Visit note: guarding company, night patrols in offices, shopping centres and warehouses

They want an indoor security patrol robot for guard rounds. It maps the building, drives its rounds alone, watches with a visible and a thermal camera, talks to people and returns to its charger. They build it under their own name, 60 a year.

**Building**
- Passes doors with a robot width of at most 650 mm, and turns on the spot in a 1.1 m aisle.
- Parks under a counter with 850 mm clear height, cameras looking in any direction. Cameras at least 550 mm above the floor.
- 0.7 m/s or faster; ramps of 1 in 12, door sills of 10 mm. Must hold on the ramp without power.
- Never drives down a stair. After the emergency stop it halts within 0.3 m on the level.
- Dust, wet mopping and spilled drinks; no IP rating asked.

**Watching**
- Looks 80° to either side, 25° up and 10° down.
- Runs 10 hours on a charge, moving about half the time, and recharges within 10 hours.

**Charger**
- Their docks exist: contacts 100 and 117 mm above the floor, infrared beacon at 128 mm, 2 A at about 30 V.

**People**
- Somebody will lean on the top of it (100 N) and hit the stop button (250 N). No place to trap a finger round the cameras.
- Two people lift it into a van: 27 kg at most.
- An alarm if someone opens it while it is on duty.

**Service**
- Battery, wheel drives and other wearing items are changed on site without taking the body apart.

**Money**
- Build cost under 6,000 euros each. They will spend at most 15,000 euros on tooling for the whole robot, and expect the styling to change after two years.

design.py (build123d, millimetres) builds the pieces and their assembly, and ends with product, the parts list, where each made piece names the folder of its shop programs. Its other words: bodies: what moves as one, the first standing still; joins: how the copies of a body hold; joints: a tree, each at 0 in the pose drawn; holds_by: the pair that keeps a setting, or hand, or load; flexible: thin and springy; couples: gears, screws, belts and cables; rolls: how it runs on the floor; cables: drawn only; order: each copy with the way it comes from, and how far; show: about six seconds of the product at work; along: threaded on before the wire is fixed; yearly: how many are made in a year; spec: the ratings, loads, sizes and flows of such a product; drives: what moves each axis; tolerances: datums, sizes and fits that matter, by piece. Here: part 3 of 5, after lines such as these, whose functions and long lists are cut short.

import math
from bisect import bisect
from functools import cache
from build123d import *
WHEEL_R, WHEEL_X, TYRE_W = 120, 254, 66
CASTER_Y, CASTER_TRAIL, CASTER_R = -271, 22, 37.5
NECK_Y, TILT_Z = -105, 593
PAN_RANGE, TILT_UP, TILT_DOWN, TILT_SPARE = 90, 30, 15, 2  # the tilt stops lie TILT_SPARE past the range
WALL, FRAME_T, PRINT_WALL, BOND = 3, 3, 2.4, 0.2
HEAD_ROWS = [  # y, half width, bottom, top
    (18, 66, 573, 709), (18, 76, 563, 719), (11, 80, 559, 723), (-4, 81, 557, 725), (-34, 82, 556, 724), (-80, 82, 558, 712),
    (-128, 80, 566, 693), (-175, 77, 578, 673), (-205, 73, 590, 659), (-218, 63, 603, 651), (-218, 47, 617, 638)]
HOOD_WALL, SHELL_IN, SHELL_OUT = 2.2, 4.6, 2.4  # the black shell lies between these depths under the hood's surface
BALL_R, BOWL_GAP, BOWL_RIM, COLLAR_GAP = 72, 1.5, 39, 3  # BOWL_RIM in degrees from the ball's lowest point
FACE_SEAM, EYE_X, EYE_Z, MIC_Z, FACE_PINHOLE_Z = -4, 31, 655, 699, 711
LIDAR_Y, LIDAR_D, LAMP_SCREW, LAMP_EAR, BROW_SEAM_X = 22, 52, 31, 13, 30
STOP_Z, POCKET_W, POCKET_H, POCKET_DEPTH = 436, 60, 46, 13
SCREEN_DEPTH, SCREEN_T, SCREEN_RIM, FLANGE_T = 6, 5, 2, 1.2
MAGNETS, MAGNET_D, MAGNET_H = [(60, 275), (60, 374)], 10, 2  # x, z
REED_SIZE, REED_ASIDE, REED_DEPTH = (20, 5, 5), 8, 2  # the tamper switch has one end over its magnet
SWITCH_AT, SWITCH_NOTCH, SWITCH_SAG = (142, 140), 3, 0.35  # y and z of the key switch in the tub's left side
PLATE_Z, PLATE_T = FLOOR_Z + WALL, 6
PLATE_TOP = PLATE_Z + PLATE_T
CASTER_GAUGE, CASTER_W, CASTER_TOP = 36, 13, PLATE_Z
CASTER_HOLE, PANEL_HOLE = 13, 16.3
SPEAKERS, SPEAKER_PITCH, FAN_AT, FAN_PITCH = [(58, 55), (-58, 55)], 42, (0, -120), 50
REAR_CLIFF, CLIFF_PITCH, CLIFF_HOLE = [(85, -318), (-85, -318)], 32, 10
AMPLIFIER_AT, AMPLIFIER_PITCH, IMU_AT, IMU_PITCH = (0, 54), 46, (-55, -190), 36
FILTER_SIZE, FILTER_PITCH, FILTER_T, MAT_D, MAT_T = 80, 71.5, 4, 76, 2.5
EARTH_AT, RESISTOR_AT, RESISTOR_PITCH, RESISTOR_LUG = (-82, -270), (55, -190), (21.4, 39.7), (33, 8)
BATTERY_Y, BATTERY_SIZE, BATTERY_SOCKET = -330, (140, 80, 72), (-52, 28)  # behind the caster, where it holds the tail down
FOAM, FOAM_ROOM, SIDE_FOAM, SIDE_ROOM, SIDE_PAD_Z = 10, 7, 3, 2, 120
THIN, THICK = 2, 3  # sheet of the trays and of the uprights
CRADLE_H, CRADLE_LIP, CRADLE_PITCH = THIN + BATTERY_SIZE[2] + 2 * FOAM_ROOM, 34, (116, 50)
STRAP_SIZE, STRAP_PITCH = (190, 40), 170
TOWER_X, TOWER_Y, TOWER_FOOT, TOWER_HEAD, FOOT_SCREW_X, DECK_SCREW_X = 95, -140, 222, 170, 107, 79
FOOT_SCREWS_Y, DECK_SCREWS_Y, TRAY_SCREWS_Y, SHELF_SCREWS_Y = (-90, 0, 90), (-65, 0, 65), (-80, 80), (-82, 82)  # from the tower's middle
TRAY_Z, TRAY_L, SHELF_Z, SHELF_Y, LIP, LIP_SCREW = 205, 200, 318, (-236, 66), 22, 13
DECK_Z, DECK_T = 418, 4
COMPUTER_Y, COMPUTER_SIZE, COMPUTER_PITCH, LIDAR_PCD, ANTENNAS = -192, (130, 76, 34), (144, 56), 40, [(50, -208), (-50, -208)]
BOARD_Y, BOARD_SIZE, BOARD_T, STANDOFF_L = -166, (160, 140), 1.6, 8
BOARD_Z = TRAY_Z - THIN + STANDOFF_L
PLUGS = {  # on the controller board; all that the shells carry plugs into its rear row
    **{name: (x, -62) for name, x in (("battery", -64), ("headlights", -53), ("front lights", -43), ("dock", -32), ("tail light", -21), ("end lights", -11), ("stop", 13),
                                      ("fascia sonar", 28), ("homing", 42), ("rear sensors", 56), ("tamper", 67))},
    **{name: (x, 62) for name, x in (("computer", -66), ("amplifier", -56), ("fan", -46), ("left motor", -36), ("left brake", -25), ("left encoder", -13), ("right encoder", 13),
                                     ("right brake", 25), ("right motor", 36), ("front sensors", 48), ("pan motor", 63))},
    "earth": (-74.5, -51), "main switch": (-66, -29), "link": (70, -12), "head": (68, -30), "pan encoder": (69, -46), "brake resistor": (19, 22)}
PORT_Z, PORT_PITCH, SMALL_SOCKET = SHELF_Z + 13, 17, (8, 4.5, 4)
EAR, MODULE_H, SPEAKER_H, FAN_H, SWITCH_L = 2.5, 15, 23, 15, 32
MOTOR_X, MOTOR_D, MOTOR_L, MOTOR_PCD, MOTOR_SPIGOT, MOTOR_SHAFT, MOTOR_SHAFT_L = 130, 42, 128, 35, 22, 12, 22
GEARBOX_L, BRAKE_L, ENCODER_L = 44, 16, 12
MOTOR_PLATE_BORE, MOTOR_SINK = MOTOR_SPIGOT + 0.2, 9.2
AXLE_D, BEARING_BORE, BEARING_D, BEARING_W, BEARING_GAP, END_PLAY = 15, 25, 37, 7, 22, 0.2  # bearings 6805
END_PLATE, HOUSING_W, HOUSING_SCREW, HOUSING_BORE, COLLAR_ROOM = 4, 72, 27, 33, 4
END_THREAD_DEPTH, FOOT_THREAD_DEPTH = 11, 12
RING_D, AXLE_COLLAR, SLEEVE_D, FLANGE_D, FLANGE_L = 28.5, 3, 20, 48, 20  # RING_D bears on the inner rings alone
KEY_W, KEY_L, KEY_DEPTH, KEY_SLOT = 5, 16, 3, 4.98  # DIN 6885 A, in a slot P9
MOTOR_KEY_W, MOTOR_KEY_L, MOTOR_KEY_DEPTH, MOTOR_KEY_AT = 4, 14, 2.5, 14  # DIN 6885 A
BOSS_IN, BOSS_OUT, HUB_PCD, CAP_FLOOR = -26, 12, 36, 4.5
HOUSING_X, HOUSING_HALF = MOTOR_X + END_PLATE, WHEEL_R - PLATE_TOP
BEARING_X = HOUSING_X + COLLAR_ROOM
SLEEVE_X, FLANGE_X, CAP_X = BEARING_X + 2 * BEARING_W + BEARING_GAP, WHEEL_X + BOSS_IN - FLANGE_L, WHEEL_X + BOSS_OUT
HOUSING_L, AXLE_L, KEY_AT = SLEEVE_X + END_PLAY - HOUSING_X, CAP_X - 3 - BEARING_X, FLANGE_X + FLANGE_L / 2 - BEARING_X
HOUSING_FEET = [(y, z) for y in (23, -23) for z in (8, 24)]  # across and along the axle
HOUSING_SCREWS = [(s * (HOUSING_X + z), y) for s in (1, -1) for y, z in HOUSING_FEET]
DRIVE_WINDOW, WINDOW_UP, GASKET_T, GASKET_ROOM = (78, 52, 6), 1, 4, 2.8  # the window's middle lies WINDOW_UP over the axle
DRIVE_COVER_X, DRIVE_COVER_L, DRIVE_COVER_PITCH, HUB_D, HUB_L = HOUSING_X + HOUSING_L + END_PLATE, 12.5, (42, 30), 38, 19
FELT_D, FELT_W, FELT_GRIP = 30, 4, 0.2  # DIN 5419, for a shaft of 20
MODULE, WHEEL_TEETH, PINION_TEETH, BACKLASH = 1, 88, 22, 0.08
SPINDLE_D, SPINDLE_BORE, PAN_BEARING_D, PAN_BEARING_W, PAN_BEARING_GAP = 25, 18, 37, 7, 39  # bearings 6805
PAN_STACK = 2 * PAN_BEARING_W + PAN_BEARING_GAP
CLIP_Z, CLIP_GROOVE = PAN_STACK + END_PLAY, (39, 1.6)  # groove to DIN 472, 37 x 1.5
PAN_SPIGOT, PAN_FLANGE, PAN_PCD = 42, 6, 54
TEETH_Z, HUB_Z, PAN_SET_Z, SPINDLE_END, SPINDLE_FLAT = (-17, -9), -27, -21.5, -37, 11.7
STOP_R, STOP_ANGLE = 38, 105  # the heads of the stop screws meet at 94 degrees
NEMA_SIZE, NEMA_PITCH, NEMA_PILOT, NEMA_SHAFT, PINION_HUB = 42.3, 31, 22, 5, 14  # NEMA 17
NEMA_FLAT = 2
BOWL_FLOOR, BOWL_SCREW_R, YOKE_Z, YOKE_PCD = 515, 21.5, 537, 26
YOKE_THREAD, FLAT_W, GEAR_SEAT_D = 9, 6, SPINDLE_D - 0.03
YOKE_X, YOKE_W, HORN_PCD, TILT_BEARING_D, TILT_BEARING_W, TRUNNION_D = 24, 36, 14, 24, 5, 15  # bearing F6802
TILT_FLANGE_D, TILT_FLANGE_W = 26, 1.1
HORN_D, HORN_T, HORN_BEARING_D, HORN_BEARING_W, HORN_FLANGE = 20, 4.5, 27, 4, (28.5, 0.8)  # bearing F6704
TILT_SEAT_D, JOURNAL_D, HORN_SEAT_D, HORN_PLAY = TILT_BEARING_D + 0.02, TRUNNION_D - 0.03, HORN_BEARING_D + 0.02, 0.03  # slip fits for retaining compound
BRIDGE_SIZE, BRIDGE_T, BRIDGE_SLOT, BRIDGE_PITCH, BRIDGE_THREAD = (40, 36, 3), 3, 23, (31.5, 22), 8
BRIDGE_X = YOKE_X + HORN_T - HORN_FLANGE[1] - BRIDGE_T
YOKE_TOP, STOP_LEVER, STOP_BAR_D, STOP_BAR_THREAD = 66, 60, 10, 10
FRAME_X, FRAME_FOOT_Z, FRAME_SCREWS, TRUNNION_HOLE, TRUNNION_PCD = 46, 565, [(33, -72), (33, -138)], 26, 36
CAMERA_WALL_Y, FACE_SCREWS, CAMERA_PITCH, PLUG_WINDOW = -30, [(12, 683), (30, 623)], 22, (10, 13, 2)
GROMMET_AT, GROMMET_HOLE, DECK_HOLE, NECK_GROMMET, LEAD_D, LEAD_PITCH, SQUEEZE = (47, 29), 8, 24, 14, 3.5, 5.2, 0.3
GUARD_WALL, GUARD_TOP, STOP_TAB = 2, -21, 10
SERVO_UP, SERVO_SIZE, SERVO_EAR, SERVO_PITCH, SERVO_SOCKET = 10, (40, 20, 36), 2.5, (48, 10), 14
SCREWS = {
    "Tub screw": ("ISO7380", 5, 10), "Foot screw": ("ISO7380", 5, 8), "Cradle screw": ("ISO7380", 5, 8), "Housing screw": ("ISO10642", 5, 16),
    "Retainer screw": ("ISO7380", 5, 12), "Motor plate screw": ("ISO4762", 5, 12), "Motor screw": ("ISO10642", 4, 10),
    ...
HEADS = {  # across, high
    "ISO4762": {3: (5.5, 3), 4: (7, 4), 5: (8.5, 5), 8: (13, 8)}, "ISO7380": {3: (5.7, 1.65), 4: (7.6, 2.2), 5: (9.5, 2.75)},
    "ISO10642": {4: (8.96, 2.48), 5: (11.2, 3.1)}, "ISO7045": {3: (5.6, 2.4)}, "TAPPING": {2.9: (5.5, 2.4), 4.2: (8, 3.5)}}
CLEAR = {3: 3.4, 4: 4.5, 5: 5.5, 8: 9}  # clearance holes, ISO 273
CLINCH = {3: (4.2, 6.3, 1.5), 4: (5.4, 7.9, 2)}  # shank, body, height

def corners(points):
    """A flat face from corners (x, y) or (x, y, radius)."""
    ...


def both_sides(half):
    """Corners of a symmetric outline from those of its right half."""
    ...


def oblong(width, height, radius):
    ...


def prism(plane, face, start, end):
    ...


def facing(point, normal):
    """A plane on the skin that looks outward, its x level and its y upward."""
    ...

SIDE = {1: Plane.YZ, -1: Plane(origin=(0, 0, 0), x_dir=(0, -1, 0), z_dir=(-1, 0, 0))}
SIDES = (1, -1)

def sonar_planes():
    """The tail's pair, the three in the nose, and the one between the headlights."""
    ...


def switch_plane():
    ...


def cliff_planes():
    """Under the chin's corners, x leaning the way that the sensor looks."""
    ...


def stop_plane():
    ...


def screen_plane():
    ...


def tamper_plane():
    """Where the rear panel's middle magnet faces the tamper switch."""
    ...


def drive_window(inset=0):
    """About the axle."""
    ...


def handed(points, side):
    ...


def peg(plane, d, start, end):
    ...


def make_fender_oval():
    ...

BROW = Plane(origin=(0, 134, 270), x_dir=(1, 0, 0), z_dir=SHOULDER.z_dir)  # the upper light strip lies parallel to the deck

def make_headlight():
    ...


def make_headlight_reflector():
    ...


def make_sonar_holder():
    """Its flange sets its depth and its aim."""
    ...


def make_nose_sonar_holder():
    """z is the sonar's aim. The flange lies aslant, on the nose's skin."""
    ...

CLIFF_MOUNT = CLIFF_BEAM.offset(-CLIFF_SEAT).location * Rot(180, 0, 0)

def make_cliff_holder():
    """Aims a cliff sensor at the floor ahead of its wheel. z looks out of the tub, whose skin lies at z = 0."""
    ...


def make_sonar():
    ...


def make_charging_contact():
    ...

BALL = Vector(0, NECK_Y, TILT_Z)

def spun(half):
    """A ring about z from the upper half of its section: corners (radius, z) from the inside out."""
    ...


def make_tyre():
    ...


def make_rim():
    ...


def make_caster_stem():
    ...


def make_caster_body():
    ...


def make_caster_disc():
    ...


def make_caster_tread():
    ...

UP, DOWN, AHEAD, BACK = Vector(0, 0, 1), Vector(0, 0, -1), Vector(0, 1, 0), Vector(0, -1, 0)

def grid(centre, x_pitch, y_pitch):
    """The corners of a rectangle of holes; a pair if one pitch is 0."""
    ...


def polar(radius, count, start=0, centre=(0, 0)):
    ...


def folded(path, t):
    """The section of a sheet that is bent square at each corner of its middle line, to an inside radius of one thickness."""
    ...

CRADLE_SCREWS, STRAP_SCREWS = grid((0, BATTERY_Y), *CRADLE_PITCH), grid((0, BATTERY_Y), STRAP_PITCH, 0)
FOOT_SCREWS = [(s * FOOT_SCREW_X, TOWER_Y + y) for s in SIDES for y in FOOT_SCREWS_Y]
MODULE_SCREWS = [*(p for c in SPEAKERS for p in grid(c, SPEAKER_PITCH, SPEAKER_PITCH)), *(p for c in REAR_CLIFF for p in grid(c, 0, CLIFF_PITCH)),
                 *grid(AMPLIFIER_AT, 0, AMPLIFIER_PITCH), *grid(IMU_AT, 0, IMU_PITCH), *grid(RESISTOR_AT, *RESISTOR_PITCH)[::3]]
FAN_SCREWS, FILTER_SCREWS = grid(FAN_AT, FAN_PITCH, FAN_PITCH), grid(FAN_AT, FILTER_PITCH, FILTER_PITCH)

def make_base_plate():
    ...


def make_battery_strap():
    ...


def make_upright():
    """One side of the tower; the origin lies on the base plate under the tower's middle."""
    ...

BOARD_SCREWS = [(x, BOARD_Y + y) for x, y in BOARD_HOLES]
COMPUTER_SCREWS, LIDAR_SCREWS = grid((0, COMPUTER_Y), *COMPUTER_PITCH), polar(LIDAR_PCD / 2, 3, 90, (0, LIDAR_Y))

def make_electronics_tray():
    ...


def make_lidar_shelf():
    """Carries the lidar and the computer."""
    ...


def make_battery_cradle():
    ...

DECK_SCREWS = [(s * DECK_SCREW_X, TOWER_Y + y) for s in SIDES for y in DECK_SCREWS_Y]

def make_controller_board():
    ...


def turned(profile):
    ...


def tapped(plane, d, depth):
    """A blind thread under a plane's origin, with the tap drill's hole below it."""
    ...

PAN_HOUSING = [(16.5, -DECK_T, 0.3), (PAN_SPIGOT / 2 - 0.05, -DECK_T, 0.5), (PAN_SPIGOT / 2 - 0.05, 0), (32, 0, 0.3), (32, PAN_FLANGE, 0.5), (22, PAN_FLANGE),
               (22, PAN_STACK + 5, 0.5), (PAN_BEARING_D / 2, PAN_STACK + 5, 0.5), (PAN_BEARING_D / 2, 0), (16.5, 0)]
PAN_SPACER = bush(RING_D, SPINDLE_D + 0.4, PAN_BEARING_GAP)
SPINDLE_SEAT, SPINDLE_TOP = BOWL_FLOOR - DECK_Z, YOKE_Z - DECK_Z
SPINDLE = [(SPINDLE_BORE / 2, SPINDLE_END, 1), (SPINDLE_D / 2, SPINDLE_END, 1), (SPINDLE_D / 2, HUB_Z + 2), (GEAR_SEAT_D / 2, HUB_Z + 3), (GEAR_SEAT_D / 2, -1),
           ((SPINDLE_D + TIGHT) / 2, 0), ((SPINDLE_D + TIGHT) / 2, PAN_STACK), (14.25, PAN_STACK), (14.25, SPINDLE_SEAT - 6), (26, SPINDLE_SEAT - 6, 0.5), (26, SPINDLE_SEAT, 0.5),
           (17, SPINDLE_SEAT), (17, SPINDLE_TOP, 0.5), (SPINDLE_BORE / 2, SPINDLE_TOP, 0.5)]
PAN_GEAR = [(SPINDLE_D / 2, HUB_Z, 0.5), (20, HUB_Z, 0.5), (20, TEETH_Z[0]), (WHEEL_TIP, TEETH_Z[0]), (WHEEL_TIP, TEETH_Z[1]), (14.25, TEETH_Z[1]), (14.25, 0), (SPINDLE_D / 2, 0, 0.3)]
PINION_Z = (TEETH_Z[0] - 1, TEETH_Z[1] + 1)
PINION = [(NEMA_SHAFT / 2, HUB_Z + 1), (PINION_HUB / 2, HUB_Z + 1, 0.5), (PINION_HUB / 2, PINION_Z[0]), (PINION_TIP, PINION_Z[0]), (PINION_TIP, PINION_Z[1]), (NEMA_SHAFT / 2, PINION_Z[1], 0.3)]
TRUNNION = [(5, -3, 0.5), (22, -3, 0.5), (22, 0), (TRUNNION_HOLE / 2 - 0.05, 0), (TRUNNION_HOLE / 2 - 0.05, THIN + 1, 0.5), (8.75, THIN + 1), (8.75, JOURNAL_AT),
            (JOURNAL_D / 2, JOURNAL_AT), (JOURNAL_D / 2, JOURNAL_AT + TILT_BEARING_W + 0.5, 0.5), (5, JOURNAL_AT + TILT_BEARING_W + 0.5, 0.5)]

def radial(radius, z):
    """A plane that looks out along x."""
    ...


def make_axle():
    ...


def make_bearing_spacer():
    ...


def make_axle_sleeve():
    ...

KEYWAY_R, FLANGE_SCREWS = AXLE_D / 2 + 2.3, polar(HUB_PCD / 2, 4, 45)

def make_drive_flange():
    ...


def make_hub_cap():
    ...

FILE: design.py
def housing_outline(inset=0):
    x, y = HOUSING_W / 2 - inset, HOUSING_HALF - inset
    return corners(both_sides([(x, -y, 2), (x, 9, 6), (x - 14, y, 6)]))


END_SCREWS, MOTOR_SCREWS, DRIVE_COVER_SCREWS = grid((0, 0), 2 * HOUSING_SCREW, 0), polar(MOTOR_PCD / 2, 4, 45), grid((0, 0), *DRIVE_COVER_PITCH)


def housing_feet():
    return [Plane(origin=(x, -HOUSING_HALF, z), z_dir=BACK) for x, z in HOUSING_FEET]


def make_bearing_housing():
    """y is up, z = 0 the face toward the motor."""
    bore = [(0, 0), (HOUSING_BORE / 2, 0), (HOUSING_BORE / 2, COLLAR_ROOM), (BEARING_D / 2, COLLAR_ROOM), (BEARING_D / 2, HOUSING_L - 0.5), (BEARING_D / 2 + 0.5, HOUSING_L), (0, HOUSING_L)]
    ends = [Plane(origin=(x, y, z), z_dir=way) for x, y in END_SCREWS for z, way in ((0, DOWN), (HOUSING_L, UP))]
    with BuildPart() as housing:
        extrude(housing_outline(), amount=HOUSING_L, dir=UP)
        add(turned(bore), mode=Mode.SUBTRACT)
        add([*(tapped(p, 5, END_THREAD_DEPTH) for p in ends), *(tapped(p, 5, FOOT_THREAD_DEPTH) for p in housing_feet())], mode=Mode.SUBTRACT)
    return housing.part


def end_blank(bore):
    with BuildSketch() as blank:
        add(housing_outline(0.5))
        Circle(bore / 2, mode=Mode.SUBTRACT)
        with Locations(*END_SCREWS):
            Circle(CLEAR[5] / 2, mode=Mode.SUBTRACT)
    return blank.sketch.face()


def make_motor_plate():
    """It floats on its two screws until the shaft has centred itself in the axle."""
    blank = end_blank(MOTOR_PLATE_BORE)
    with BuildPart() as plate:
        extrude(blank, amount=END_PLATE, dir=UP)
        with Locations(*[(x, y, END_PLATE) for x, y in MOTOR_SCREWS]):
            CounterSinkHole(CLEAR[4] / 2, MOTOR_SINK / 2, counter_sink_angle=90)
    return plate.part


def make_bearing_retainer():
    blank = end_blank(HOUSING_BORE)
    with BuildPart() as retainer:
        extrude(blank, amount=END_PLATE, dir=UP)
        with Locations(*DRIVE_COVER_SCREWS):
            Hole(1.5)  # M3
    return retainer.part


def make_drive_cover():
    """Screwed on the retainer, it fills the tub's window; its hub holds a felt ring on the axle's sleeve, ahead of the bearings."""
    with BuildPart() as cover:
        with BuildSketch():
            add(drive_window(GASKET_ROOM))
        extrude(amount=DRIVE_COVER_L, dir=UP)
        with BuildSketch():  # room for the heads of the retainer's screws
            add(drive_window(GASKET_ROOM + PRINT_WALL))
            Rectangle(HUB_D, 2 * HUB_D, mode=Mode.SUBTRACT)
            with Locations(*DRIVE_COVER_SCREWS):
                Circle(4, mode=Mode.SUBTRACT)
        extrude(amount=DRIVE_COVER_L - PRINT_WALL, dir=UP, mode=Mode.SUBTRACT)
        with BuildSketch():
            Circle(HUB_D / 2)
        extrude(amount=HUB_L)
        chamfer(cover.faces().sort_by(Axis.Z)[-1].edges(), 1)
        add([peg(Plane.XY, FELT_D + BOND, 0, HUB_L - PRINT_WALL), peg(Plane.XY, SLEEVE_D + 2, 0, HUB_L)], mode=Mode.SUBTRACT)
        with Locations(*DRIVE_COVER_SCREWS):
            Hole(CLEAR[3] / 2)
    return cover.part


def make_drive_gasket():
    """Stuck round the cover's edge."""
    with BuildPart() as gasket:
        with BuildSketch():
            add(drive_window(GASKET_ROOM - GASKET_T))
            add(drive_window(GASKET_ROOM), mode=Mode.SUBTRACT)
        extrude(amount=DRIVE_COVER_L - 0.5, dir=UP)
    return gasket.part


def make_pan_housing():
    with BuildPart() as housing:
        add(turned(PAN_HOUSING))
        add(peg(Plane.XY, CLIP_GROOVE[0], CLIP_Z, CLIP_Z + CLIP_GROOVE[1]), mode=Mode.SUBTRACT)
        with PolarLocations(PAN_PCD / 2, 4, 45):
            Hole(CLEAR[4] / 2)
    return housing.part


def make_pan_spacer():
    with BuildPart() as spacer:
        add(turned(PAN_SPACER))
    return spacer.part


YOKE_SCREWS, BOWL_SCREWS = polar(YOKE_PCD / 2, 4, 45), polar(BOWL_SCREW_R, 3, 90)


def make_pan_spindle():
    with BuildPart() as spindle:
        add(turned(SPINDLE))
        add([tapped(Plane(origin=(x, y, SPINDLE_TOP)), 3, YOKE_THREAD) for x, y in YOKE_SCREWS], mode=Mode.SUBTRACT)
        with Locations(*BOWL_SCREWS):
            Hole(1.5)
        add(prism(radial(SPINDLE_FLAT, PAN_SET_Z), oblong(FLAT_W, 20, 0), 0, 3), mode=Mode.SUBTRACT)
    return spindle.part


def gear_outline(teeth):
    """Involute teeth of 20 degrees, one of them on +x."""
    pitch = MODULE * teeth / 2
    base, root, tip = pitch * math.cos(math.radians(20)), pitch - 1.25 * MODULE, pitch + MODULE
    def flank(r, turn, side):
        angles = [math.acos(min(base / radius, 1)) for radius in (pitch, r)]
        a = turn + side * ((math.pi * MODULE / 2 - BACKLASH) / (2 * pitch) + math.tan(angles[0]) - angles[0] - math.tan(angles[1]) + angles[1])
        return Vector(r * math.cos(a), r * math.sin(a))
    edges, step = [], 2 * math.pi / teeth
    for turn in (k * step for k in range(teeth)):
        edges += [Edge.make_three_point_arc(*(flank(r, turn, s) for r in (max(base, root), pitch, tip))) for s in SIDES]
        edges += [Edge.make_line(flank(tip, turn, -1), flank(tip, turn, 1)), Edge.make_line(flank(root, turn, 1), flank(root, turn + step, -1))]
        edges += [Edge.make_line(flank(root, turn, s), flank(base, turn, s)) for s in SIDES if base > root]
    return Face(Wire(edges))


def make_pan_gear():
    with BuildPart() as gear:
        add(turned([(min(r, 30), *rest) for r, *rest in PAN_GEAR]))
        add(prism(Plane.XY, gear_outline(WHEEL_TEETH), *TEETH_Z) - peg(Plane.XY, 50, HUB_Z, 0))
        add(peg(radial(0, PAN_SET_Z), 4, 0, 21), mode=Mode.SUBTRACT)
        with Locations((0, STOP_R)):
            Hole(2)  # M4, for the stop screw
    return gear.part


def make_pan_pinion():
    with BuildPart() as pinion:
        add(turned([(min(r, 8), *rest) for r, *rest in PINION]))
        add(prism(Plane.XY, gear_outline(PINION_TEETH), *PINION_Z) - peg(Plane.XY, 12, HUB_Z, 0))
        add(peg(radial(0, PAN_SET_Z), 3, 0, 8), mode=Mode.SUBTRACT)
    return pinion.part


TRUNNION_SCREWS = polar(TRUNNION_PCD / 2, 3, 90)


def make_trunnion():
    with BuildPart() as trunnion:
        add(turned(TRUNNION))
        with Locations(*TRUNNION_SCREWS):
            Hole(CLEAR[3] / 2)
    return trunnion.part


# ---------------------------------------------------------------- tilt stage; the origin lies where pan and tilt axes cross

HORN_SCREWS, SERVO_SCREWS, BRIDGE_SCREWS = polar(HORN_PCD / 2, 4, 45), grid((0, SERVO_UP), *SERVO_PITCH[::-1]), grid((0, 0), *BRIDGE_PITCH)
STOP_BAR_AT = tuple(Vector(-(YOKE_W + STOP_BAR_D) / 2, STOP_LEVER).rotate(Axis.Z, TILT_DOWN + TILT_SPARE))[:2]  # y and z; it meets the yoke's rear edges as the head sinks
BRIDGE_H, STOP_BAR_L = FRAME_X - THIN - BRIDGE_X, 2 * (FRAME_X - THIN)


def make_tilt_yoke():
    x, foot, r = YOKE_X - THICK / 2, YOKE_Z - TILT_Z, YOKE_W / 2
    with BuildPart() as yoke:
        with BuildSketch(Plane.XZ):
            add(folded([(-x, YOKE_TOP), (-x, foot + THICK / 2), (x, foot + THICK / 2), (x, YOKE_TOP)], THICK))
        extrude(amount=r, both=True)
        with BuildSketch(Plane.YZ):
            with Locations(*HORN_SCREWS):
                Circle(CLEAR[3] / 2)
        extrude(amount=YOKE_X, mode=Mode.SUBTRACT)
        add(peg(SIDE[-1], TILT_SEAT_D, 0, YOKE_X), mode=Mode.SUBTRACT)
        with BuildSketch(Plane.XY.offset(foot)):
            Circle(NECK_GROMMET / 2)
            with Locations(*YOKE_SCREWS):
                Circle(CLEAR[3] / 2)
        extrude(amount=THICK, mode=Mode.SUBTRACT)
    return yoke.part


def make_bearing_bridge():
    """Straddles the servo and holds the bearing on its horn, so that the servo's shaft takes torque alone. It floats on its screws until the horn has centred it."""
    with BuildPart() as bridge:
        with BuildSketch():
            RectangleRounded(*BRIDGE_SIZE)
        extrude(amount=BRIDGE_H)
        with BuildSketch(Plane.XY.offset(BRIDGE_T)):
            Rectangle(BRIDGE_SLOT, 2 * BRIDGE_SIZE[1])
            Circle(HORN_FLANGE[0] / 2 + 0.5)
        extrude(amount=BRIDGE_H, mode=Mode.SUBTRACT)
        Hole(HORN_SEAT_D / 2)
        add([tapped(Plane(origin=(x, y, BRIDGE_H)), 3, BRIDGE_THREAD) for x, y in BRIDGE_SCREWS], mode=Mode.SUBTRACT)
    return bridge.part


def make_stop_bar():
    """Ties the frame's two sides, and stops the sinking head far from its axis."""
    with BuildPart() as bar:
        Cylinder(STOP_BAR_D / 2, STOP_BAR_L)
        add([tapped(Plane(origin=way * STOP_BAR_L / 2, z_dir=way), 4, STOP_BAR_THREAD) for way in (UP, DOWN)], mode=Mode.SUBTRACT)
    return bar.part


def make_neck_guard():
    """Stands still inside the head's ball and shuts its slot against fingers."""
    r, foot = BALL_R - HOOD_WALL - BOWL_GAP, YOKE_Z - TILT_Z
    ball, hollow = (Solid.make_sphere(size, Plane(origin=(0, 0, 0), z_dir=(1, 0, 0), x_dir=(0, 0, 1))) for size in (r, r - GUARD_WALL))
    with BuildPart() as guard:
        add(ball - hollow)
        add(prism(Plane.XY, oblong(YOKE_W + 4, YOKE_W + 5, 0), -BALL_R, foot + THICK) & Solid.make_sphere(r - 1))
        add(prism(Plane.XY, oblong(2 * YOKE_X, 2 * BALL_R, 0), -BALL_R, GUARD_TOP), mode=Mode.INTERSECT)
        add(prism(Plane.XY, oblong(2 * YOKE_X + 2, YOKE_W + 2 * BOND, 0), foot - 0.1, GUARD_TOP), mode=Mode.SUBTRACT)
        add(peg(Plane.XY, 35, -BALL_R, foot), mode=Mode.SUBTRACT)
    return guard.part


FRAME_WALL, FRAME_FOOT = CAMERA_WALL_Y - NECK_Y, FRAME_FOOT_Z - TILT_Z
CHEEK_SCREWS = [(FRAME_WALL - 13, z) for z in (30, 84)]


def yoke_edge(tilt):
    """How far from the tilt axis the yoke's edge crosses the frame's foot at the end of a range."""
    angle = math.radians(tilt + TILT_SPARE)
    return (YOKE_W / 2 - FRAME_FOOT * math.sin(angle)) / math.cos(angle)


def frame_side(side):
    """One side of the camera frame. A tab of its foot meets the yoke's edge as the head rises; the stop bar ends the other way."""
    t, x, foot, front = THIN, side * (FRAME_X - THIN / 2), FRAME_FOOT, FRAME_WALL - 2 * THIN
    tip, root, up = YOKE_X - THICK - 1, FRAME_SCREWS[0][0] - 5, -yoke_edge(TILT_UP)
    with BuildPart() as plate:
        with BuildSketch(Plane.YZ.offset(x)):
            add(corners([(-39, foot + 2 * t), (39, foot + 2 * t), (39, foot + 12), (front - 8, 14), (front, 14), (front, 98), (front - 10, 98, 6), (-49, 58, 10), (-49, 36, 20), (-39, 20, 20)]))
            with Locations(GROMMET_AT):
                Circle(GROMMET_HOLE / 2, mode=Mode.SUBTRACT)  # for the lead of the arc's tape
            with Locations(STOP_BAR_AT):
                Circle(CLEAR[4] / 2, mode=Mode.SUBTRACT)
        extrude(amount=t / 2, both=True)
        with BuildSketch(Plane.XZ):
            add(folded([(x, foot + 3 * t), (x, foot + t / 2), (side * (FRAME_X - 3 * t), foot + t / 2)], t))
        extrude(amount=39, both=True)
        with BuildSketch(Plane.XY.offset(foot)):
            add(handed([(FRAME_X - 3 * t, 39), (root, 39, 2), (root, up, 2), (tip, up), (tip, up - STOP_TAB, 2), (FRAME_X - 3 * t, up - STOP_TAB, 6)], side))
        extrude(amount=t, dir=UP)
        with Locations(*[(side * u, v - NECK_Y, foot) for u, v in FRAME_SCREWS]):
            Hole(CLEAR[3] / 2, 2 * t)
    return plate.part

def make_camera_frame():
    """The wall that carries the cameras, the servo's side, and a lip for the other side."""
    t, x, wall, side = THIN, FRAME_X - THIN / 2, FRAME_WALL, frame_side(1)
    with BuildPart() as frame:
        with BuildSketch(Plane.XY.offset(14)):
            add(folded([(t - x, wall - 21), (t - x, wall - t / 2), (x, wall - t / 2), (x, wall - 3 * t)], t))
        extrude(amount=84, dir=UP)
        add(side)
        with BuildSketch(Plane.XZ):
            with Locations(*[(u, v - TILT_Z) for u, v in both_sides([*FACE_SCREWS, *grid((EYE_X, EYE_Z), 0, CAMERA_PITCH)])]):
                Circle(CLEAR[3] / 2)
            with Locations(*[(s * EYE_X, EYE_Z - TILT_Z) for s in SIDES]):
                RectangleRounded(*PLUG_WINDOW)  # for the cameras' plugs
        extrude(amount=-wall, mode=Mode.SUBTRACT)
        with BuildSketch(SIDE[1]):
            with Locations((0, SERVO_UP)):
                Rectangle(SERVO_SIZE[1] + 0.6, SERVO_SIZE[0] + 0.6)
            with Locations(*SERVO_SCREWS, *BRIDGE_SCREWS):
                Circle(CLEAR[3] / 2)
        extrude(amount=FRAME_X, mode=Mode.SUBTRACT)
        with BuildSketch(Plane.YZ):
            with Locations(*CHEEK_SCREWS):
                Circle(CLINCH[3][0] / 2)
        extrude(amount=-FRAME_X, mode=Mode.SUBTRACT)
    return frame.part


def make_frame_cheek():
    side = frame_side(-1)
    with BuildPart() as plate:
        add(side)
        with BuildSketch(Plane.YZ):
            for d, places in ((TRUNNION_HOLE + 0.2, [(0, 0)]), (CLINCH[3][0], TRUNNION_SCREWS), (CLEAR[3], CHEEK_SCREWS)):
                with Locations(*places):
                    Circle(d / 2)
        extrude(amount=-FRAME_X, mode=Mode.SUBTRACT)
    return plate.part


# ---------------------------------------------------------------- bought units unless they reach the outside

def make_gearmotor():
    """Planetary gearbox, motor, brake and encoder behind the mounting face."""
    r, brake = MOTOR_D / 2, ENCODER_L - MOTOR_L
    with BuildPart() as motor:
        add(turned([(0, -MOTOR_L), (r - 2, -MOTOR_L, 1), (r - 2, brake), (r, brake, 0.5), (r, brake + BRAKE_L), (r - 0.5, brake + BRAKE_L), (r - 0.5, -GEARBOX_L), (r, -GEARBOX_L),
                    (r, 0, 0.5), (MOTOR_SPIGOT / 2, 0), (MOTOR_SPIGOT / 2, 3, 0.3), (MOTOR_SHAFT / 2 + 0.05, 3), (MOTOR_SHAFT / 2 + 0.05, -10), (0, -10)]))
        with Locations(*MOTOR_SCREWS):
            Hole(2, 8)
    return motor.part


def plain_shaft(d, length):
    return turned([(0, -9.9), (d / 2 - 0.01, -9.9), (d / 2 - 0.01, length, 0.5), (0, length)])


MOTOR_KEY_SEAT = radial(MOTOR_SHAFT / 2 - MOTOR_KEY_DEPTH, MOTOR_KEY_AT)


def make_gearmotor_shaft():
    with BuildPart() as shaft:
        add(plain_shaft(MOTOR_SHAFT, MOTOR_SHAFT_L))
        with BuildSketch(MOTOR_KEY_SEAT):
            SlotOverall(MOTOR_KEY_L, MOTOR_KEY_W - 0.02)
        extrude(amount=MOTOR_KEY_W, mode=Mode.SUBTRACT)
    return shaft.part


def make_pan_motor():
    with BuildPart() as motor:
        for low, high, corner in ((-8, 0, 3), (-32, -8, 6), (-40, -32, 3)):
            with BuildSketch(Plane.XY.offset(low)) as section:
                Rectangle(NEMA_SIZE, NEMA_SIZE)
                chamfer(section.vertices(), corner)
            extrude(amount=high - low)
        add([peg(Plane.XY, NEMA_PILOT - 0.1, 0, 2), peg(Plane.XY, 30, -52, -40)])
        Hole(NEMA_SHAFT / 2 + 0.05, 10)
        with GridLocations(NEMA_PITCH, NEMA_PITCH, 2, 2):
            Hole(1.5, 5)
    return motor.part


def make_pan_motor_shaft():
    with BuildPart() as shaft:
        add(plain_shaft(NEMA_SHAFT, 24))
        add(prism(radial(NEMA_FLAT, 24), oblong(36, 2 * NEMA_SHAFT, 0), 0, NEMA_SHAFT), mode=Mode.SUBTRACT)
    return shaft.part


def make_tilt_servo():
    """y is up; the horn's face lies at z = 0."""
    length, width, height = SERVO_SIZE
    with BuildPart() as servo:
        with BuildSketch(Plane.XY.offset(7)):
            with Locations((0, SERVO_UP)):
                RectangleRounded(width, length, 1.5)
            Circle(3.05, mode=Mode.SUBTRACT)
        extrude(amount=height)
        add(peg(Plane.XY, 8, 12, 7 + height))
        with BuildSketch(Plane.XY.offset(FRAME_X - YOKE_X)):
            with Locations((0, SERVO_UP)):
                RectangleRounded(width - 1, SERVO_PITCH[0] + 7, 1.5)
            with Locations(*SERVO_SCREWS):
                Circle(CLEAR[3] / 2, mode=Mode.SUBTRACT)
        extrude(amount=SERVO_EAR)
        with Locations(Pos(0, SERVO_UP + length / 2, SERVO_SOCKET) * Rot(90, 0, 0)):
            Box(*SMALL_SOCKET, align=(Align.CENTER, Align.CENTER, Align.MIN), mode=Mode.SUBTRACT)  # keyed socket
    return servo.part


def make_servo_horn():
    r = (HORN_D - HORN_PLAY) / 2
    with BuildPart() as horn:
        add(turned([(0, 0), (r, 0, 0.3), (r, HORN_T, 0.3), (3, HORN_T), (3, 11.9), (0, 11.9)]))
        with Locations(*HORN_SCREWS):
            Hole(1.5)
    return horn.part


def camera(size, front):
    """A camera core on its mounting face, with a round front of this section that fills the eye."""
    with BuildPart() as core:
        with BuildSketch():
            RectangleRounded(size, size, 3)
        extrude(amount=24)
        add(turned([(0, 24), (16.5, 24), (16.5, 39, 0.5), *front]))
        with GridLocations(1, CAMERA_PITCH, 1, 2):
            Hole(1.5, 6)
        with Locations((0, -2)):
            Box(*SMALL_SOCKET, align=(Align.CENTER, Align.CENTER, Align.MIN), mode=Mode.SUBTRACT)  # keyed socket
    return core.part


def make_video_camera():
    core = camera(38, [(7.5, 39), (7.5, 44, 0.8), (5.5, 44), (4, 42), (0, 43)])
    with BuildPart() as video:
        add(core)
        add([Pos(x, y, 39) * turned([(0, 0), (2, 0), (2, 2.5, 1), (0, 2.5)]) for x, y in polar(12.5, 12)])  # infrared lamps
    return video.part


def make_thermal_camera():
    """Its lens lies at the foot of a stepped shade."""
    shade = [(14.5 - 2.5 * k, 39 - 1.5 * (k + down)) for k in range(4) for down in (0, 1)]
    return camera(34, [*shade, (4.5, 33), (4.5, 35, 0.4), (3, 35), (2.5, 34), (0, 34.5)])


def make_microphone():
    with BuildPart() as capsule:
        add(turned([(0, -5), (4.85, -5), (4.85, 0, 0.3), (0, 0)]))
    return capsule.part


def make_lidar():
    with BuildPart() as lidar:
        add(turned([(0, 0), (LIDAR_D / 2, 0, 0.5), (LIDAR_D / 2, 29, 1.5), (20, 29), (20, 41, 1.5), (0, 41)]))
        with PolarLocations(LIDAR_PCD / 2, 3, 90):
            Hole(1.5, 6)
    return lidar.part


def make_battery():
    with BuildPart() as battery:
        Box(*BATTERY_SIZE, align=(Align.CENTER, Align.CENTER, Align.MIN))
        fillet(battery.edges().filter_by(Axis.Z), 9)
        with Locations((*BATTERY_SOCKET, BATTERY_SIZE[2])):
            Box(16, 8, 8, align=(Align.CENTER, Align.CENTER, Align.MIN))  # keyed socket, XT60
    return battery.part


def foam_pad(width, length, thickness):
    with BuildPart() as pad:
        Box(width, length, thickness, align=(Align.CENTER, Align.CENTER, Align.MAX))
    return pad.part


def make_battery_pad():
    return foam_pad(96, STRAP_SIZE[1], FOAM)


def make_battery_side_pad():
    return foam_pad(36, 16, SIDE_FOAM)


def make_computer():
    width, length, height = COMPUTER_SIZE
    with BuildPart() as computer:
        with BuildSketch():
            RectangleRounded(width, length, 3)
        extrude(amount=height)
        with Locations((0, 0, height)), GridLocations(8, 1, 15, 1):
            Box(5, length, 14, mode=Mode.SUBTRACT)
        with Locations((0, -length / 2, PORT_Z - SHELF_Z)), GridLocations(PORT_PITCH, 1, 7, 1):
            Box(13, 3, 7)  # keyed sockets
        with BuildSketch():
            RectangleRounded(COMPUTER_PITCH[0] + 10, COMPUTER_PITCH[1] + 10, 3)
            with GridLocations(*COMPUTER_PITCH, 2, 2):
                Circle(CLEAR[3] / 2, mode=Mode.SUBTRACT)
        extrude(amount=THIN)
    return computer.part


def module(width, length, height, pitch):
    """A cased module with two ears and a keyed socket on top."""
    with BuildPart() as case:
        with BuildSketch():
            SlotOverall(pitch + 8, 8, rotation=90)
            with GridLocations(1, pitch, 1, 2):
                Circle(CLEAR[3] / 2, mode=Mode.SUBTRACT)
        extrude(amount=EAR)
        with BuildSketch():
            RectangleRounded(width, length, 2)
        extrude(amount=height - 3)
        Box(width - 4, 8, height, align=(Align.CENTER, Align.CENTER, Align.MIN))
    return case.part


def make_cliff_sensor():
    case = module(16, 24, MODULE_H, CLIFF_PITCH)
    with BuildPart() as sensor:
        add([case, peg(Plane.XY, 8, -4, 0)])
    return sensor.part


def make_inertial_sensor():
    return module(26, 28, MODULE_H, IMU_PITCH)


def make_amplifier():
    return module(50, 38, MODULE_H, AMPLIFIER_PITCH)


def make_speaker():
    with BuildPart() as speaker:
        with BuildSketch():
            RectangleRounded(50, 50, 4)
            Circle(22, mode=Mode.SUBTRACT)
            with GridLocations(SPEAKER_PITCH, SPEAKER_PITCH, 2, 2):
                Circle(CLEAR[3] / 2, mode=Mode.SUBTRACT)
        extrude(amount=EAR)
        add(turned([(22, 1), (24, 1), (24, 4), (13, 13), (16, 13), (16, SPEAKER_H, 1), (0, SPEAKER_H), (0, 7), (7, 10)]))
    return speaker.part


def make_fan():
    with BuildPart() as fan:
        with BuildSketch():
            RectangleRounded(60, 60, 4)
            Circle(28.5, mode=Mode.SUBTRACT)
            with GridLocations(FAN_PITCH, FAN_PITCH, 2, 2):
                Circle(CLEAR[4] / 2, mode=Mode.SUBTRACT)
        extrude(amount=FAN_H)
        add(peg(Plane.XY, 26, 2, FAN_H))
        with Locations((0, 0, FAN_H - 1)):
            Box(58, 3, 2)
            Box(3, 58, 2)
        with Locations((0, 0, 7)), PolarLocations(19.5, 7):
            Box(15, 12, 1, rotation=(40, 0, 0))
    return fan.part


def make_filter_frame():
    with BuildPart() as frame:
        with BuildSketch():
            RectangleRounded(FILTER_SIZE, FILTER_SIZE, 4)
            with GridLocations(FILTER_PITCH, FILTER_PITCH, 2, 2):
                Circle(CLEAR[3] / 2, mode=Mode.SUBTRACT)
        extrude(amount=FILTER_T)
        add(peg(Plane.XY, MAT_D, 0, MAT_T), mode=Mode.SUBTRACT)
        with BuildSketch():
            Circle(MAT_D / 2 - 2)
            with PolarLocations(0, 3, angular_range=180):
                Rectangle(MAT_D, 2, mode=Mode.SUBTRACT)
        extrude(amount=FILTER_T, mode=Mode.SUBTRACT)
    return frame.part


def make_filter_mat():
    with BuildPart() as mat:
        Cylinder(MAT_D / 2, MAT_T, align=(Align.CENTER, Align.CENTER, Align.MIN))
    return mat.part


def make_brake_resistor():
    reach, height = RESISTOR_LUG
    with BuildPart() as resistor:
        with BuildSketch():
            Rectangle(28, 49)
            with Locations(*grid((0, 0), *RESISTOR_PITCH)[::3]):
                Circle(1.6, mode=Mode.SUBTRACT)
        extrude(amount=EAR)
        with BuildSketch(Plane.XZ):
            add(corners(both_sides([(7, 0), (7, 15, 4)])))
        extrude(amount=24.5, both=True)
        with Locations((0, 0, height)):
            Cylinder(1.5, 2 * reach + 4, rotation=(90, 0, 0))  # solder lugs
    return resistor.part


def grommet_for(hole, sheet_t, bore, places=((0, 0),), lip=1.5):
    r, t = hole / 2, sheet_t / 2
    with BuildPart() as grommet:
        add(spun([(0, t + 1.2), (r + lip, t + 1.2, 0.5), (r + lip, t), (r, t)]))
        with Locations(*places):
            Hole(bore / 2)
    return grommet.part


NECK_LEADS = grid((0, 0), LEAD_PITCH, LEAD_PITCH)


def make_grommet():
    return grommet_for(GROMMET_HOLE, THIN, 5)


def make_deck_grommet():
    return grommet_for(DECK_HOLE, DECK_T, 18)


def make_shelf_grommet():
    """With the yoke's grommet it grips the head's leads, so that they twist between the two and not at their plugs."""
    return grommet_for(NECK_GROMMET + SQUEEZE, THIN, LEAD_D, NECK_LEADS, 1)


def make_yoke_grommet():
    return grommet_for(NECK_GROMMET + SQUEEZE, THICK, LEAD_D, NECK_LEADS, 1)


def make_earth_terminal():
    with BuildPart() as terminal:
        with BuildSketch():
            with Locations((3, 0)):
                SlotOverall(14, 8)
            Circle(2.15, mode=Mode.SUBTRACT)
        extrude(amount=0.8)
        with Locations((7.5, 0)):
            Cylinder(2, 8, align=(Align.CENTER, Align.CENTER, Align.MIN))
    return terminal.part


def make_antenna():
    with BuildPart() as antenna:
        add(turned([(0, -8), (3, -8, 0.5), (3, 0), (6, 0), (6, 12, 1), (4.5, 12), (3.5, 62, 1), (0, 62)]))
    return antenna.part


def make_main_switch():
    """The key comes out in both positions."""
    with BuildPart() as switch:
        add(turned([(0, -SWITCH_L), (7, -SWITCH_L), (7, -16), (8, -16), (8, 0), (11, 0), (11, 2, 0.8), (6, 2), (6, 2.5, 0.3), (0, 2.5)]))
        add(peg(Plane(origin=(0, -8, 0)), SWITCH_NOTCH - 0.6, 0.5 - WALL, 0))  # rib
        with Locations((0, 0, 2.5)):
            Box(1.6, 7, 12, mode=Mode.SUBTRACT)  # keyway
    return switch.part


def make_tamper_switch():
    with BuildPart() as reed:
        Box(*REED_SIZE, align=(Align.CENTER, Align.CENTER, Align.MAX))
    return reed.part


# ---------------------------------------------------------------- standard parts

def screw(name):
    return standard_screw(*SCREWS[name])


@cache
def standard_screw(standard, d, length):
    r, (across, high) = d / 2, HEADS[standard][d] if standard in HEADS else (d, 0)
    pan = [(r, 0), (across / 2, 0), (across / 2, high / 2), (across * 0.3, high)]
    head = {"ISO4762": [(r, 0), (across / 2, 0), (across / 2, high, d / 12)], "ISO10642": [(r, -high), (across / 2, 0)], "ISO4026": [(r, 0)], "ISO7045": pan, "TAPPING": pan,
            "ISO7380": [(r, 0), (across / 2, 0), (across / 2, high * 0.15), (across * 0.45, high * 0.4), (across * 0.2, high)]}[standard]
    tip = [(0.1 * d, -length), (r, 0.8 * d - length)] if standard == "TAPPING" else [(r, -length, min(0.12 * d, 0.6))]
    with BuildPart() as piece:
        add(turned([(0, -length), *tip, *head, (0, head[-1][1])]))
        with BuildSketch(Plane.XY.offset(head[-1][1])):
            if head is pan:
                Rectangle(across / 2, d / 5)
                Rectangle(d / 5, across / 2)
            else:
                RegularPolygon(d * {"ISO4762": 0.39, "ISO4026": 0.25}.get(standard, 0.31), 6, major_radius=False)
        extrude(amount=-(high or d) * 0.55, mode=Mode.SUBTRACT)
    return piece.part


@cache
def nut(d, flats, height, collar=0):
    with BuildPart() as piece:
        with BuildSketch():
            RegularPolygon(flats / 2, 6, major_radius=False)
        extrude(amount=height)
        if collar:
            add(turned([(0, height), (flats * 0.47, height), (flats * 0.4, height + collar), (0, height + collar)]))
        Hole(d / 2)
    return piece.part


@cache
def hoop(outside, bore, length):
    with BuildPart() as piece:
        with BuildSketch():
            Circle(outside / 2)
            Circle(bore / 2, mode=Mode.SUBTRACT)
        extrude(amount=length)
    return piece.part


@cache
def bearing(bore, race, outside, width):
    """The inner and the outer ring."""
    with BuildPart() as inner:
        add(turned([(bore / 2, 0, 0.3), (race / 2, 0), (race / 2, width), (bore / 2, width, 0.3)]))
    with BuildPart() as outer:
        add(turned([(race / 2 + 0.05, 0), (outside / 2, 0, 0.3), (outside / 2, width, 0.3), (race / 2 + 0.05, width)]))
    return inner.part, outer.part


@cache
def clinch_nut(d):
    shank, body, height = CLINCH[d]
    with BuildPart() as piece:
        add(turned([(d / 2, -0.9), (shank / 2, -0.9), (shank / 2, 0), (body / 2, 0), (body / 2, height), (d / 2, height)]))
    return piece.part


def flanged_bearing(bore, race, outside, width, flange_d, flange_w):
    """The inner and the outer ring, the flange on top."""
    inner, plain = bearing(bore, race, outside, width)
    with BuildPart() as outer:
        add(plain)
        with BuildSketch(Plane.XY.offset(width)):
            Circle(flange_d / 2)
            Circle(outside / 2 - 1, mode=Mode.SUBTRACT)
        extrude(amount=-flange_w)
    return inner, outer.part


def parallel_key(width, length):
    with BuildPart() as key:
        with BuildSketch():
            SlotOverall(length, width)
        extrude(amount=width)
    return key.part


def make_magnet():
    with BuildPart() as magnet:
        add(turned([(0, 0), (MAGNET_D / 2, 0, 0.15), (MAGNET_D / 2, MAGNET_H, 0.15), (0, MAGNET_H)]))
    return magnet.part


def make_lock_nut():
    """KM5, M25 x 1.5."""
    with BuildPart() as piece:
        add(turned([(SPINDLE_D / 2, 0), (19, 0, 0.5), (19, 5), (16, 7), (SPINDLE_D / 2, 7)]))
        with PolarLocations(19, 4):
            Box(4, 5, 20, mode=Mode.SUBTRACT)
    return piece.part


def make_circlip():
    """Wound from flat wire in two turns; it has no lugs, which would reach the spindle's shoulder."""
    with BuildPart() as clip:
        with BuildSketch():
            Circle(CLIP_GROOVE[0] / 2)
            Circle(CLIP_GROOVE[0] / 2 - 3.25, mode=Mode.SUBTRACT)
        extrude(amount=1.5)
        with Locations((18, 0, 1.5)):
            Box(8, 9, 1.5, mode=Mode.SUBTRACT)
    return clip.part


# ---------------------------------------------------------------- places

def at(x, y, z, way=UP):
    return Plane(origin=(x, y, z), z_dir=way).location


def on_axle(side, x, turn=0):
    """z points outboard, y up."""
    return Plane(origin=(side * x, 0, WHEEL_R), x_dir=(0, side, 0), z_dir=(side, 0, 0)).location * Rot(0, 0, turn)


def on_caster(side):
    return Plane(origin=(side * CASTER_GAUGE / 2, CASTER_Y - CASTER_TRAIL, CASTER_R), x_dir=(0, side, 0), z_dir=(side, 0, 0)).location


def on_pan(z, y=NECK_Y):
    return Pos(0, y, DECK_Z + z)


def on_tilt(side, x):
    """z points outboard, y up."""
    return Pos(BALL) * SIDE[side].offset(x).location


def eye(side):
    return facing(Vector(side * EYE_X, CAMERA_WALL_Y, EYE_Z), AHEAD)


FLIP = Rot(0, 180, 0)
BUTTON, DISPLAY = stop_plane().offset(-POCKET_DEPTH), screen_plane().offset(-SCREEN_DEPTH)
MIC_Y, BOARD_TOP = HEAD_ROWS[0][0] - SHELL_OUT - 2, BOARD_Z + BOARD_T
BATTERY_Z, STRAP_Z, LIP_X = PLATE_TOP + THIN + FOAM_ROOM, PLATE_TOP + CRADLE_H, TOWER_X - THICK - THIN
SWITCH, REED = switch_plane(), Plane(tamper_plane().location * Pos(REED_ASIDE, 0, -REED_DEPTH))
FRONT_CLIFF = [Plane(plane.location * CLIFF_MOUNT) for plane in cliff_planes()]
SIDE_PADS = [at(x * (BATTERY_SIZE[0] / 2 + SIDE_ROOM), BATTERY_Y + y * (BATTERY_SIZE[1] / 2 + SIDE_ROOM), SIDE_PAD_Z, (x, y, 0)) * Rot(0, 0, 90) for x, y in ((1, 0), (-1, 0), (0, 1), (0, -1))]
AXLE_BEARINGS, PAN_BEARINGS = (BEARING_X, SLEEVE_X - BEARING_W), (0, PAN_STACK - PAN_BEARING_W)
TRAY_SCREWS, SHELF_SCREWS = ([(s, TOWER_Y + y, z - LIP_SCREW) for s in SIDES for y in rows] for z, rows in ((TRAY_Z, TRAY_SCREWS_Y), (SHELF_Z, SHELF_SCREWS_Y)))


# ---------------------------------------------------------------- cables

def cable(d, *way, finish="black rubber"):
    """Straight runs between corners (x, y, z, and the body if it moves), each rounded to over three diameters."""
    spots, bodies = [Vector(*tuple(p)[:3]) for p in way], [(*p, "base")[3] for p in way]
    runs = [(b - a).normalized() for a, b in zip(spots, spots[1:])]
    through = []
    for body, p, a, b in zip(bodies, spots, [runs[0], *runs], [*runs, runs[-1]]):
        reach = 3.4 * d * math.tan(math.radians(a.get_angle(b)) / 2)
        through += [(body, p - a * reach, a), (body, p + b * reach, b)] if reach > 0.1 else [(body, p, a)]
    return {"d": d, "finish": finish, "through": [[body, [round(v, 2) for v in p], [round(v, 3) for v in run]] for body, p, run in through]}


def plug(name, z, y=None, offset=0):
    """Up from a plug of the controller board to height z, and along to y."""
    x, row = PLUGS[name][0] + offset, BOARD_Y + PLUGS[name][1]
    return [(x, row, BOARD_TOP), (x, row, z), *([(x, y, z)] if y is not None else [])]


def port(k, z):
    """Back from one of the computer's sockets, then up or down to height z."""
    x = k * PORT_PITCH
    return [(x, COMPUTER_Y - COMPUTER_SIZE[1] / 2 - 1.5, PORT_Z), (x, ASTERN, PORT_Z), (x, ASTERN, z)]


def aside(x, z):
    """Toward the tail, clear of the battery's way out."""
    return [(x, BATTERY_Y + 54, z), (x, BATTERY_Y - 56, z)]


def into(plane, x, y, depth, run=24):
    """Into the back of a unit that lies behind a plane."""
    return [plane.from_local_coords((x, y, -depth - run)), plane.from_local_coords((x, y, -depth))]


def sonar_lead(k, x):
    return into(sonar_planes()[k], x, -3, 17)


def drop(place, x, height, z):
    """Down from height z onto a unit that stands on the base plate."""
    return [(place[0] + x, place[1], z), (place[0] + x, place[1], PLATE_TOP + height)]


def battery_lead(offset):
    x, y = BATTERY_SOCKET[0] + 2 * offset, BATTERY_Y + BATTERY_SOCKET[1]
    return [*plug("battery", OVER, None, offset), (x, y, OVER), (x, y, BATTERY_Z + BATTERY_SIZE[2] + 8)]


def neck_way(k, z):
    """Through the shelf's grommet and up the spindle, free to twist, then on to height z in the head."""
    x, y = NECK_LEADS[k]
    return [(x, NECK_Y + y, 285), (x, NECK_Y + y, SHELF_Z + 10), (x, NECK_Y + y, YOKE_Z + 8, "neck"), *in_head((x, NECK_Y + y, h) for h in (TILT_Z + 10, z))]


def in_head(points):
    return [(*p, "head") for p in points]


BROW_BACK = Plane(origin=BROW.from_local_coords((0, -5.7, 3)), x_dir=(-1, 0, 0), z_dir=BROW.y_dir)
OVER, ABOVE, ASTERN, ASIDE = 250, 264, -258, 104  # two lanes over the board, one behind it, and one on each side of the battery
OVER_YOKE = TILT_Z + YOKE_TOP + 16  # the head's leads rise between the yoke's legs and cross above them


if __name__ == "__main__":
    tyre, rim, axle, key, spacer, sleeve = make_tyre(), make_rim(), make_axle(), parallel_key(KEY_W, KEY_L), make_bearing_spacer(), make_axle_sleeve()
    housing, motor_plate, retainer, flange, cap = make_bearing_housing(), make_motor_plate(), make_bearing_retainer(), make_drive_flange(), make_hub_cap()
    gearmotor, gearmotor_shaft, upright, disc, tread = make_gearmotor(), make_gearmotor_shaft(), make_upright(), make_caster_disc(), make_caster_tread()
    speaker, cliff_sensor, cliff_holder, antenna, contact = make_speaker(), make_cliff_sensor(), make_cliff_holder(), make_antenna(), make_charging_contact()
    headlight, reflector, holder, sonar, fender_oval = make_headlight(), make_headlight_reflector(), make_sonar_holder(), make_sonar(), make_fender_oval()
    grommet, magnet, pad, side_pad, motor_key = make_grommet(), make_magnet(), make_battery_pad(), make_battery_side_pad(), parallel_key(MOTOR_KEY_W, MOTOR_KEY_L)
    axle_inner, axle_outer = bearing(BEARING_BORE, 28.8, BEARING_D, BEARING_W)
    pan_inner, pan_outer = bearing(SPINDLE_D, 28.8, PAN_BEARING_D, PAN_BEARING_W)
    drive_cover, gasket, nose_holder = make_drive_cover(), make_drive_gasket(), make_nose_sonar_holder()
    tilt_inner, tilt_outer = flanged_bearing(TRUNNION_D, 17.9, TILT_BEARING_D, TILT_BEARING_W, TILT_FLANGE_D, TILT_FLANGE_W)
    horn_inner, horn_outer = flanged_bearing(HORN_D, 22.4, HORN_BEARING_D, HORN_BEARING_W, *HORN_FLANGE)
    assembly = Compound(children=[
        Pos(0, 0, PLATE_Z) * make_base_plate(),  # Base plate-1
        *[on_axle(s, HOUSING_X) * housing for s in SIDES],  # Bearing housing
        *[at(x, y, PLATE_Z, DOWN) * screw("Housing screw") for x, y in HOUSING_SCREWS],  # Housing screw
        *[on_axle(s, x) * axle_outer for s in SIDES for x in AXLE_BEARINGS],  # Axle bearing outer ring
        *[on_axle(s, x) * axle_inner for s in SIDES for x in AXLE_BEARINGS],  # Axle bearing inner ring
        *[on_axle(s, HOUSING_X + HOUSING_L) * retainer for s in SIDES],  # Bearing retainer
        *[on_axle(s, DRIVE_COVER_X) * Pos(p) * screw("Retainer screw") for s in SIDES for p in END_SCREWS],  # Retainer screw
        *[on_axle(s, MOTOR_X) * motor_plate for s in SIDES],  # Motor plate
        *[on_axle(s, MOTOR_X) * Pos(p) * FLIP * screw("Motor plate screw") for s in SIDES for p in END_SCREWS],  # Motor plate screw
        *[on_axle(s, MOTOR_X) * gearmotor for s in SIDES],  # Gearmotor
        *[on_axle(s, MOTOR_X, 90) * gearmotor_shaft for s in SIDES],  # Gearmotor shaft
        *[on_axle(s, HOUSING_X - 0.12) * Pos(p) * screw("Motor screw") for s in SIDES for p in MOTOR_SCREWS],  # Motor screw
        *[on_axle(s, BEARING_X, 90) * axle for s in SIDES],  # Axle
        *[on_axle(s, MOTOR_X, 90) * MOTOR_KEY_SEAT.location * motor_key for s in SIDES],  # Motor key
        *[on_axle(s, BEARING_X + BEARING_W) * spacer for s in SIDES],  # Bearing spacer
        *[on_axle(s, SLEEVE_X) * sleeve for s in SIDES],  # Axle sleeve
        *[on_axle(s, DRIVE_COVER_X) * drive_cover for s in SIDES],  # Drive cover
        *[on_axle(s, DRIVE_COVER_X) * gasket for s in SIDES],  # Drive gasket
        *[on_axle(s, DRIVE_COVER_X + HUB_L - PRINT_WALL - FELT_W) * hoop(FELT_D, SLEEVE_D - FELT_GRIP, FELT_W) for s in SIDES],  # Felt ring
        *[on_axle(s, DRIVE_COVER_X + DRIVE_COVER_L) * Pos(p) * screw("Drive cover screw") for s in SIDES for p in DRIVE_COVER_SCREWS],  # Drive cover screw
        *[on_axle(s, BEARING_X, 90) * radial(AXLE_D / 2 - KEY_DEPTH, KEY_AT).location * key for s in SIDES],  # Axle key
        *[on_axle(s, FLANGE_X, 90) * flange for s in SIDES],  # Drive flange
        *[on_axle(s, FLANGE_X) * Pos(p) * FLIP * screw("Flange screw") for s in SIDES for p in FLANGE_SCREWS],  # Flange screw
        *[on_axle(s, WHEEL_X) * rim for s in SIDES],  # Rim
        *[on_axle(-1, -s * WHEEL_X) * tyre for s in SIDES],  # Tyre
        *[on_axle(s, CAP_X) * cap for s in SIDES],  # Hub cap
        *[on_axle(s, CAP_X + CAP_FLOOR) * screw("Wheel screw") for s in SIDES],  # Wheel screw
        Pos(0, CASTER_Y) * make_caster_stem(),  # Caster stem-1
        Pos(0, CASTER_Y) * make_caster_body(),  # Caster body-1
        *[on_caster(s) * disc for s in SIDES],  # Caster disc
        *[on_caster(s) * tread for s in SIDES],  # Caster tread
        Pos(0, CASTER_Y, PLATE_TOP) * hoop(24, CASTER_HOLE, 2.5),  # Caster washer-1
        Pos(0, CASTER_Y, PLATE_TOP + 2.5) * nut(12, 18, 10.8, 3.6),  # Caster nut-1
        *[Pos(*p, PLATE_TOP) * speaker for p in SPEAKERS],  # Speaker
        *[place * cliff_sensor for place in (*(p.location for p in FRONT_CLIFF), *(Pos(*p, PLATE_TOP) for p in REAR_CLIFF))],  # Cliff sensor
        *[p.location * cliff_holder for p in cliff_planes()],  # Cliff holder
        *[p.location * Pos(0, s * CLIFF_PITCH / 2, EAR) * screw("Cliff screw") for p in FRONT_CLIFF for s in SIDES],  # Cliff screw
        Pos(*AMPLIFIER_AT, PLATE_TOP) * make_amplifier(),  # Amplifier-1
        Pos(*IMU_AT, PLATE_TOP) * make_inertial_sensor(),  # Inertial sensor-1
        Pos(*RESISTOR_AT, PLATE_TOP) * make_brake_resistor(),  # Brake resistor-1
        *[Pos(*p, PLATE_TOP + EAR) * screw("Module screw") for p in MODULE_SCREWS],  # Module screw
        Pos(*FAN_AT, PLATE_TOP) * make_fan(),  # Fan-1
        *[Pos(*p, PLATE_TOP + FAN_H) * screw("Fan screw") for p in FAN_SCREWS],  # Fan screw
        at(*FAN_AT, PLATE_Z, DOWN) * make_filter_frame(),  # Filter frame-1
        at(*FAN_AT, PLATE_Z, DOWN) * make_filter_mat(),  # Filter mat-1
        *[at(*p, PLATE_Z - FILTER_T, DOWN) * screw("Filter screw") for p in FILTER_SCREWS],  # Filter screw
        Pos(*EARTH_AT, PLATE_TOP) * make_earth_terminal(),  # Earth terminal-1
        Pos(*EARTH_AT, PLATE_TOP + 0.8) * screw("Earth screw"),  # Earth screw-1
        SWITCH.location * make_main_switch(),  # Main switch-1
        *[plane.offset(-wall - 4).location * nut(16, 19, 4) for plane, wall in ((SWITCH, WALL + SWITCH_SAG), (BUTTON, PRINT_WALL))],  # Panel nut
        Pos(0, BATTERY_Y, PLATE_TOP) * make_battery_cradle(),  # Battery cradle-1
        *[at(*p, STRAP_Z - THIN, DOWN) * clinch_nut(4) for p in STRAP_SCREWS],  # Cradle nut
        *[Pos(*p, PLATE_TOP + THIN) * screw("Cradle screw") for p in CRADLE_SCREWS],  # Cradle screw
        Pos(0, BATTERY_Y, BATTERY_Z) * make_battery(),  # Battery-1
        *[place * pad for place in (Pos(0, BATTERY_Y, PLATE_TOP + THIN) * FLIP, Pos(0, BATTERY_Y, STRAP_Z))],  # Battery pad
        *[place * side_pad for place in SIDE_PADS],  # Battery side pad
        Pos(0, BATTERY_Y, STRAP_Z) * make_battery_strap(),  # Battery strap-1

        *[Pos(*p, STRAP_Z + THICK) * screw("Strap screw") for p in STRAP_SCREWS],  # Strap screw
        *[Pos(0, TOWER_Y, PLATE_TOP) * Rot(0, 0, turn) * upright for turn in (0, 180)],  # Upright
        *[Pos(*p, PLATE_TOP + THICK) * screw("Foot screw") for p in FOOT_SCREWS],  # Foot screw
        *[at(*p, DECK_Z - DECK_T - THICK, DOWN) * clinch_nut(4) for p in DECK_SCREWS],  # Upright nut
        Pos(0, 0, TRAY_Z) * make_electronics_tray(),  # Electronics tray-1
        *[at(s * LIP_X, y, z, (-s, 0, 0)) * clinch_nut(4) for s, y, z in TRAY_SCREWS],  # Tray nut
        *[at(s * TOWER_X, y, z, (s, 0, 0)) * screw("Tray screw") for s, y, z in TRAY_SCREWS],  # Tray screw
        *[Pos(*p, TRAY_Z - THIN) * hoop(CLINCH[3][0], 3, STANDOFF_L) for p in BOARD_SCREWS],  # Standoff
        Pos(0, BOARD_Y, BOARD_Z) * make_controller_board(),  # Controller board-1
        *[Pos(*p, BOARD_TOP) * screw("Board screw") for p in BOARD_SCREWS],  # Board screw
        Pos(0, COMPUTER_Y, SHELF_Z) * make_computer(),  # Computer-1
        *[at(*p, SHELF_Z - THIN, DOWN) * clinch_nut(3) for p in COMPUTER_SCREWS],  # Computer nut
        *[Pos(*p, SHELF_Z + THIN) * screw("Computer screw") for p in COMPUTER_SCREWS],  # Computer screw
        Pos(0, 0, SHELF_Z) * make_lidar_shelf(),  # Lidar shelf-1
        *[at(s * LIP_X, y, z, (-s, 0, 0)) * clinch_nut(4) for s, y, z in SHELF_SCREWS],  # Shelf nut
        *[at(s * TOWER_X, y, z, (s, 0, 0)) * screw("Shelf screw") for s, y, z in SHELF_SCREWS],  # Shelf screw
        Pos(0, NECK_Y, SHELF_Z - THIN / 2) * make_shelf_grommet(),  # Shelf grommet-1
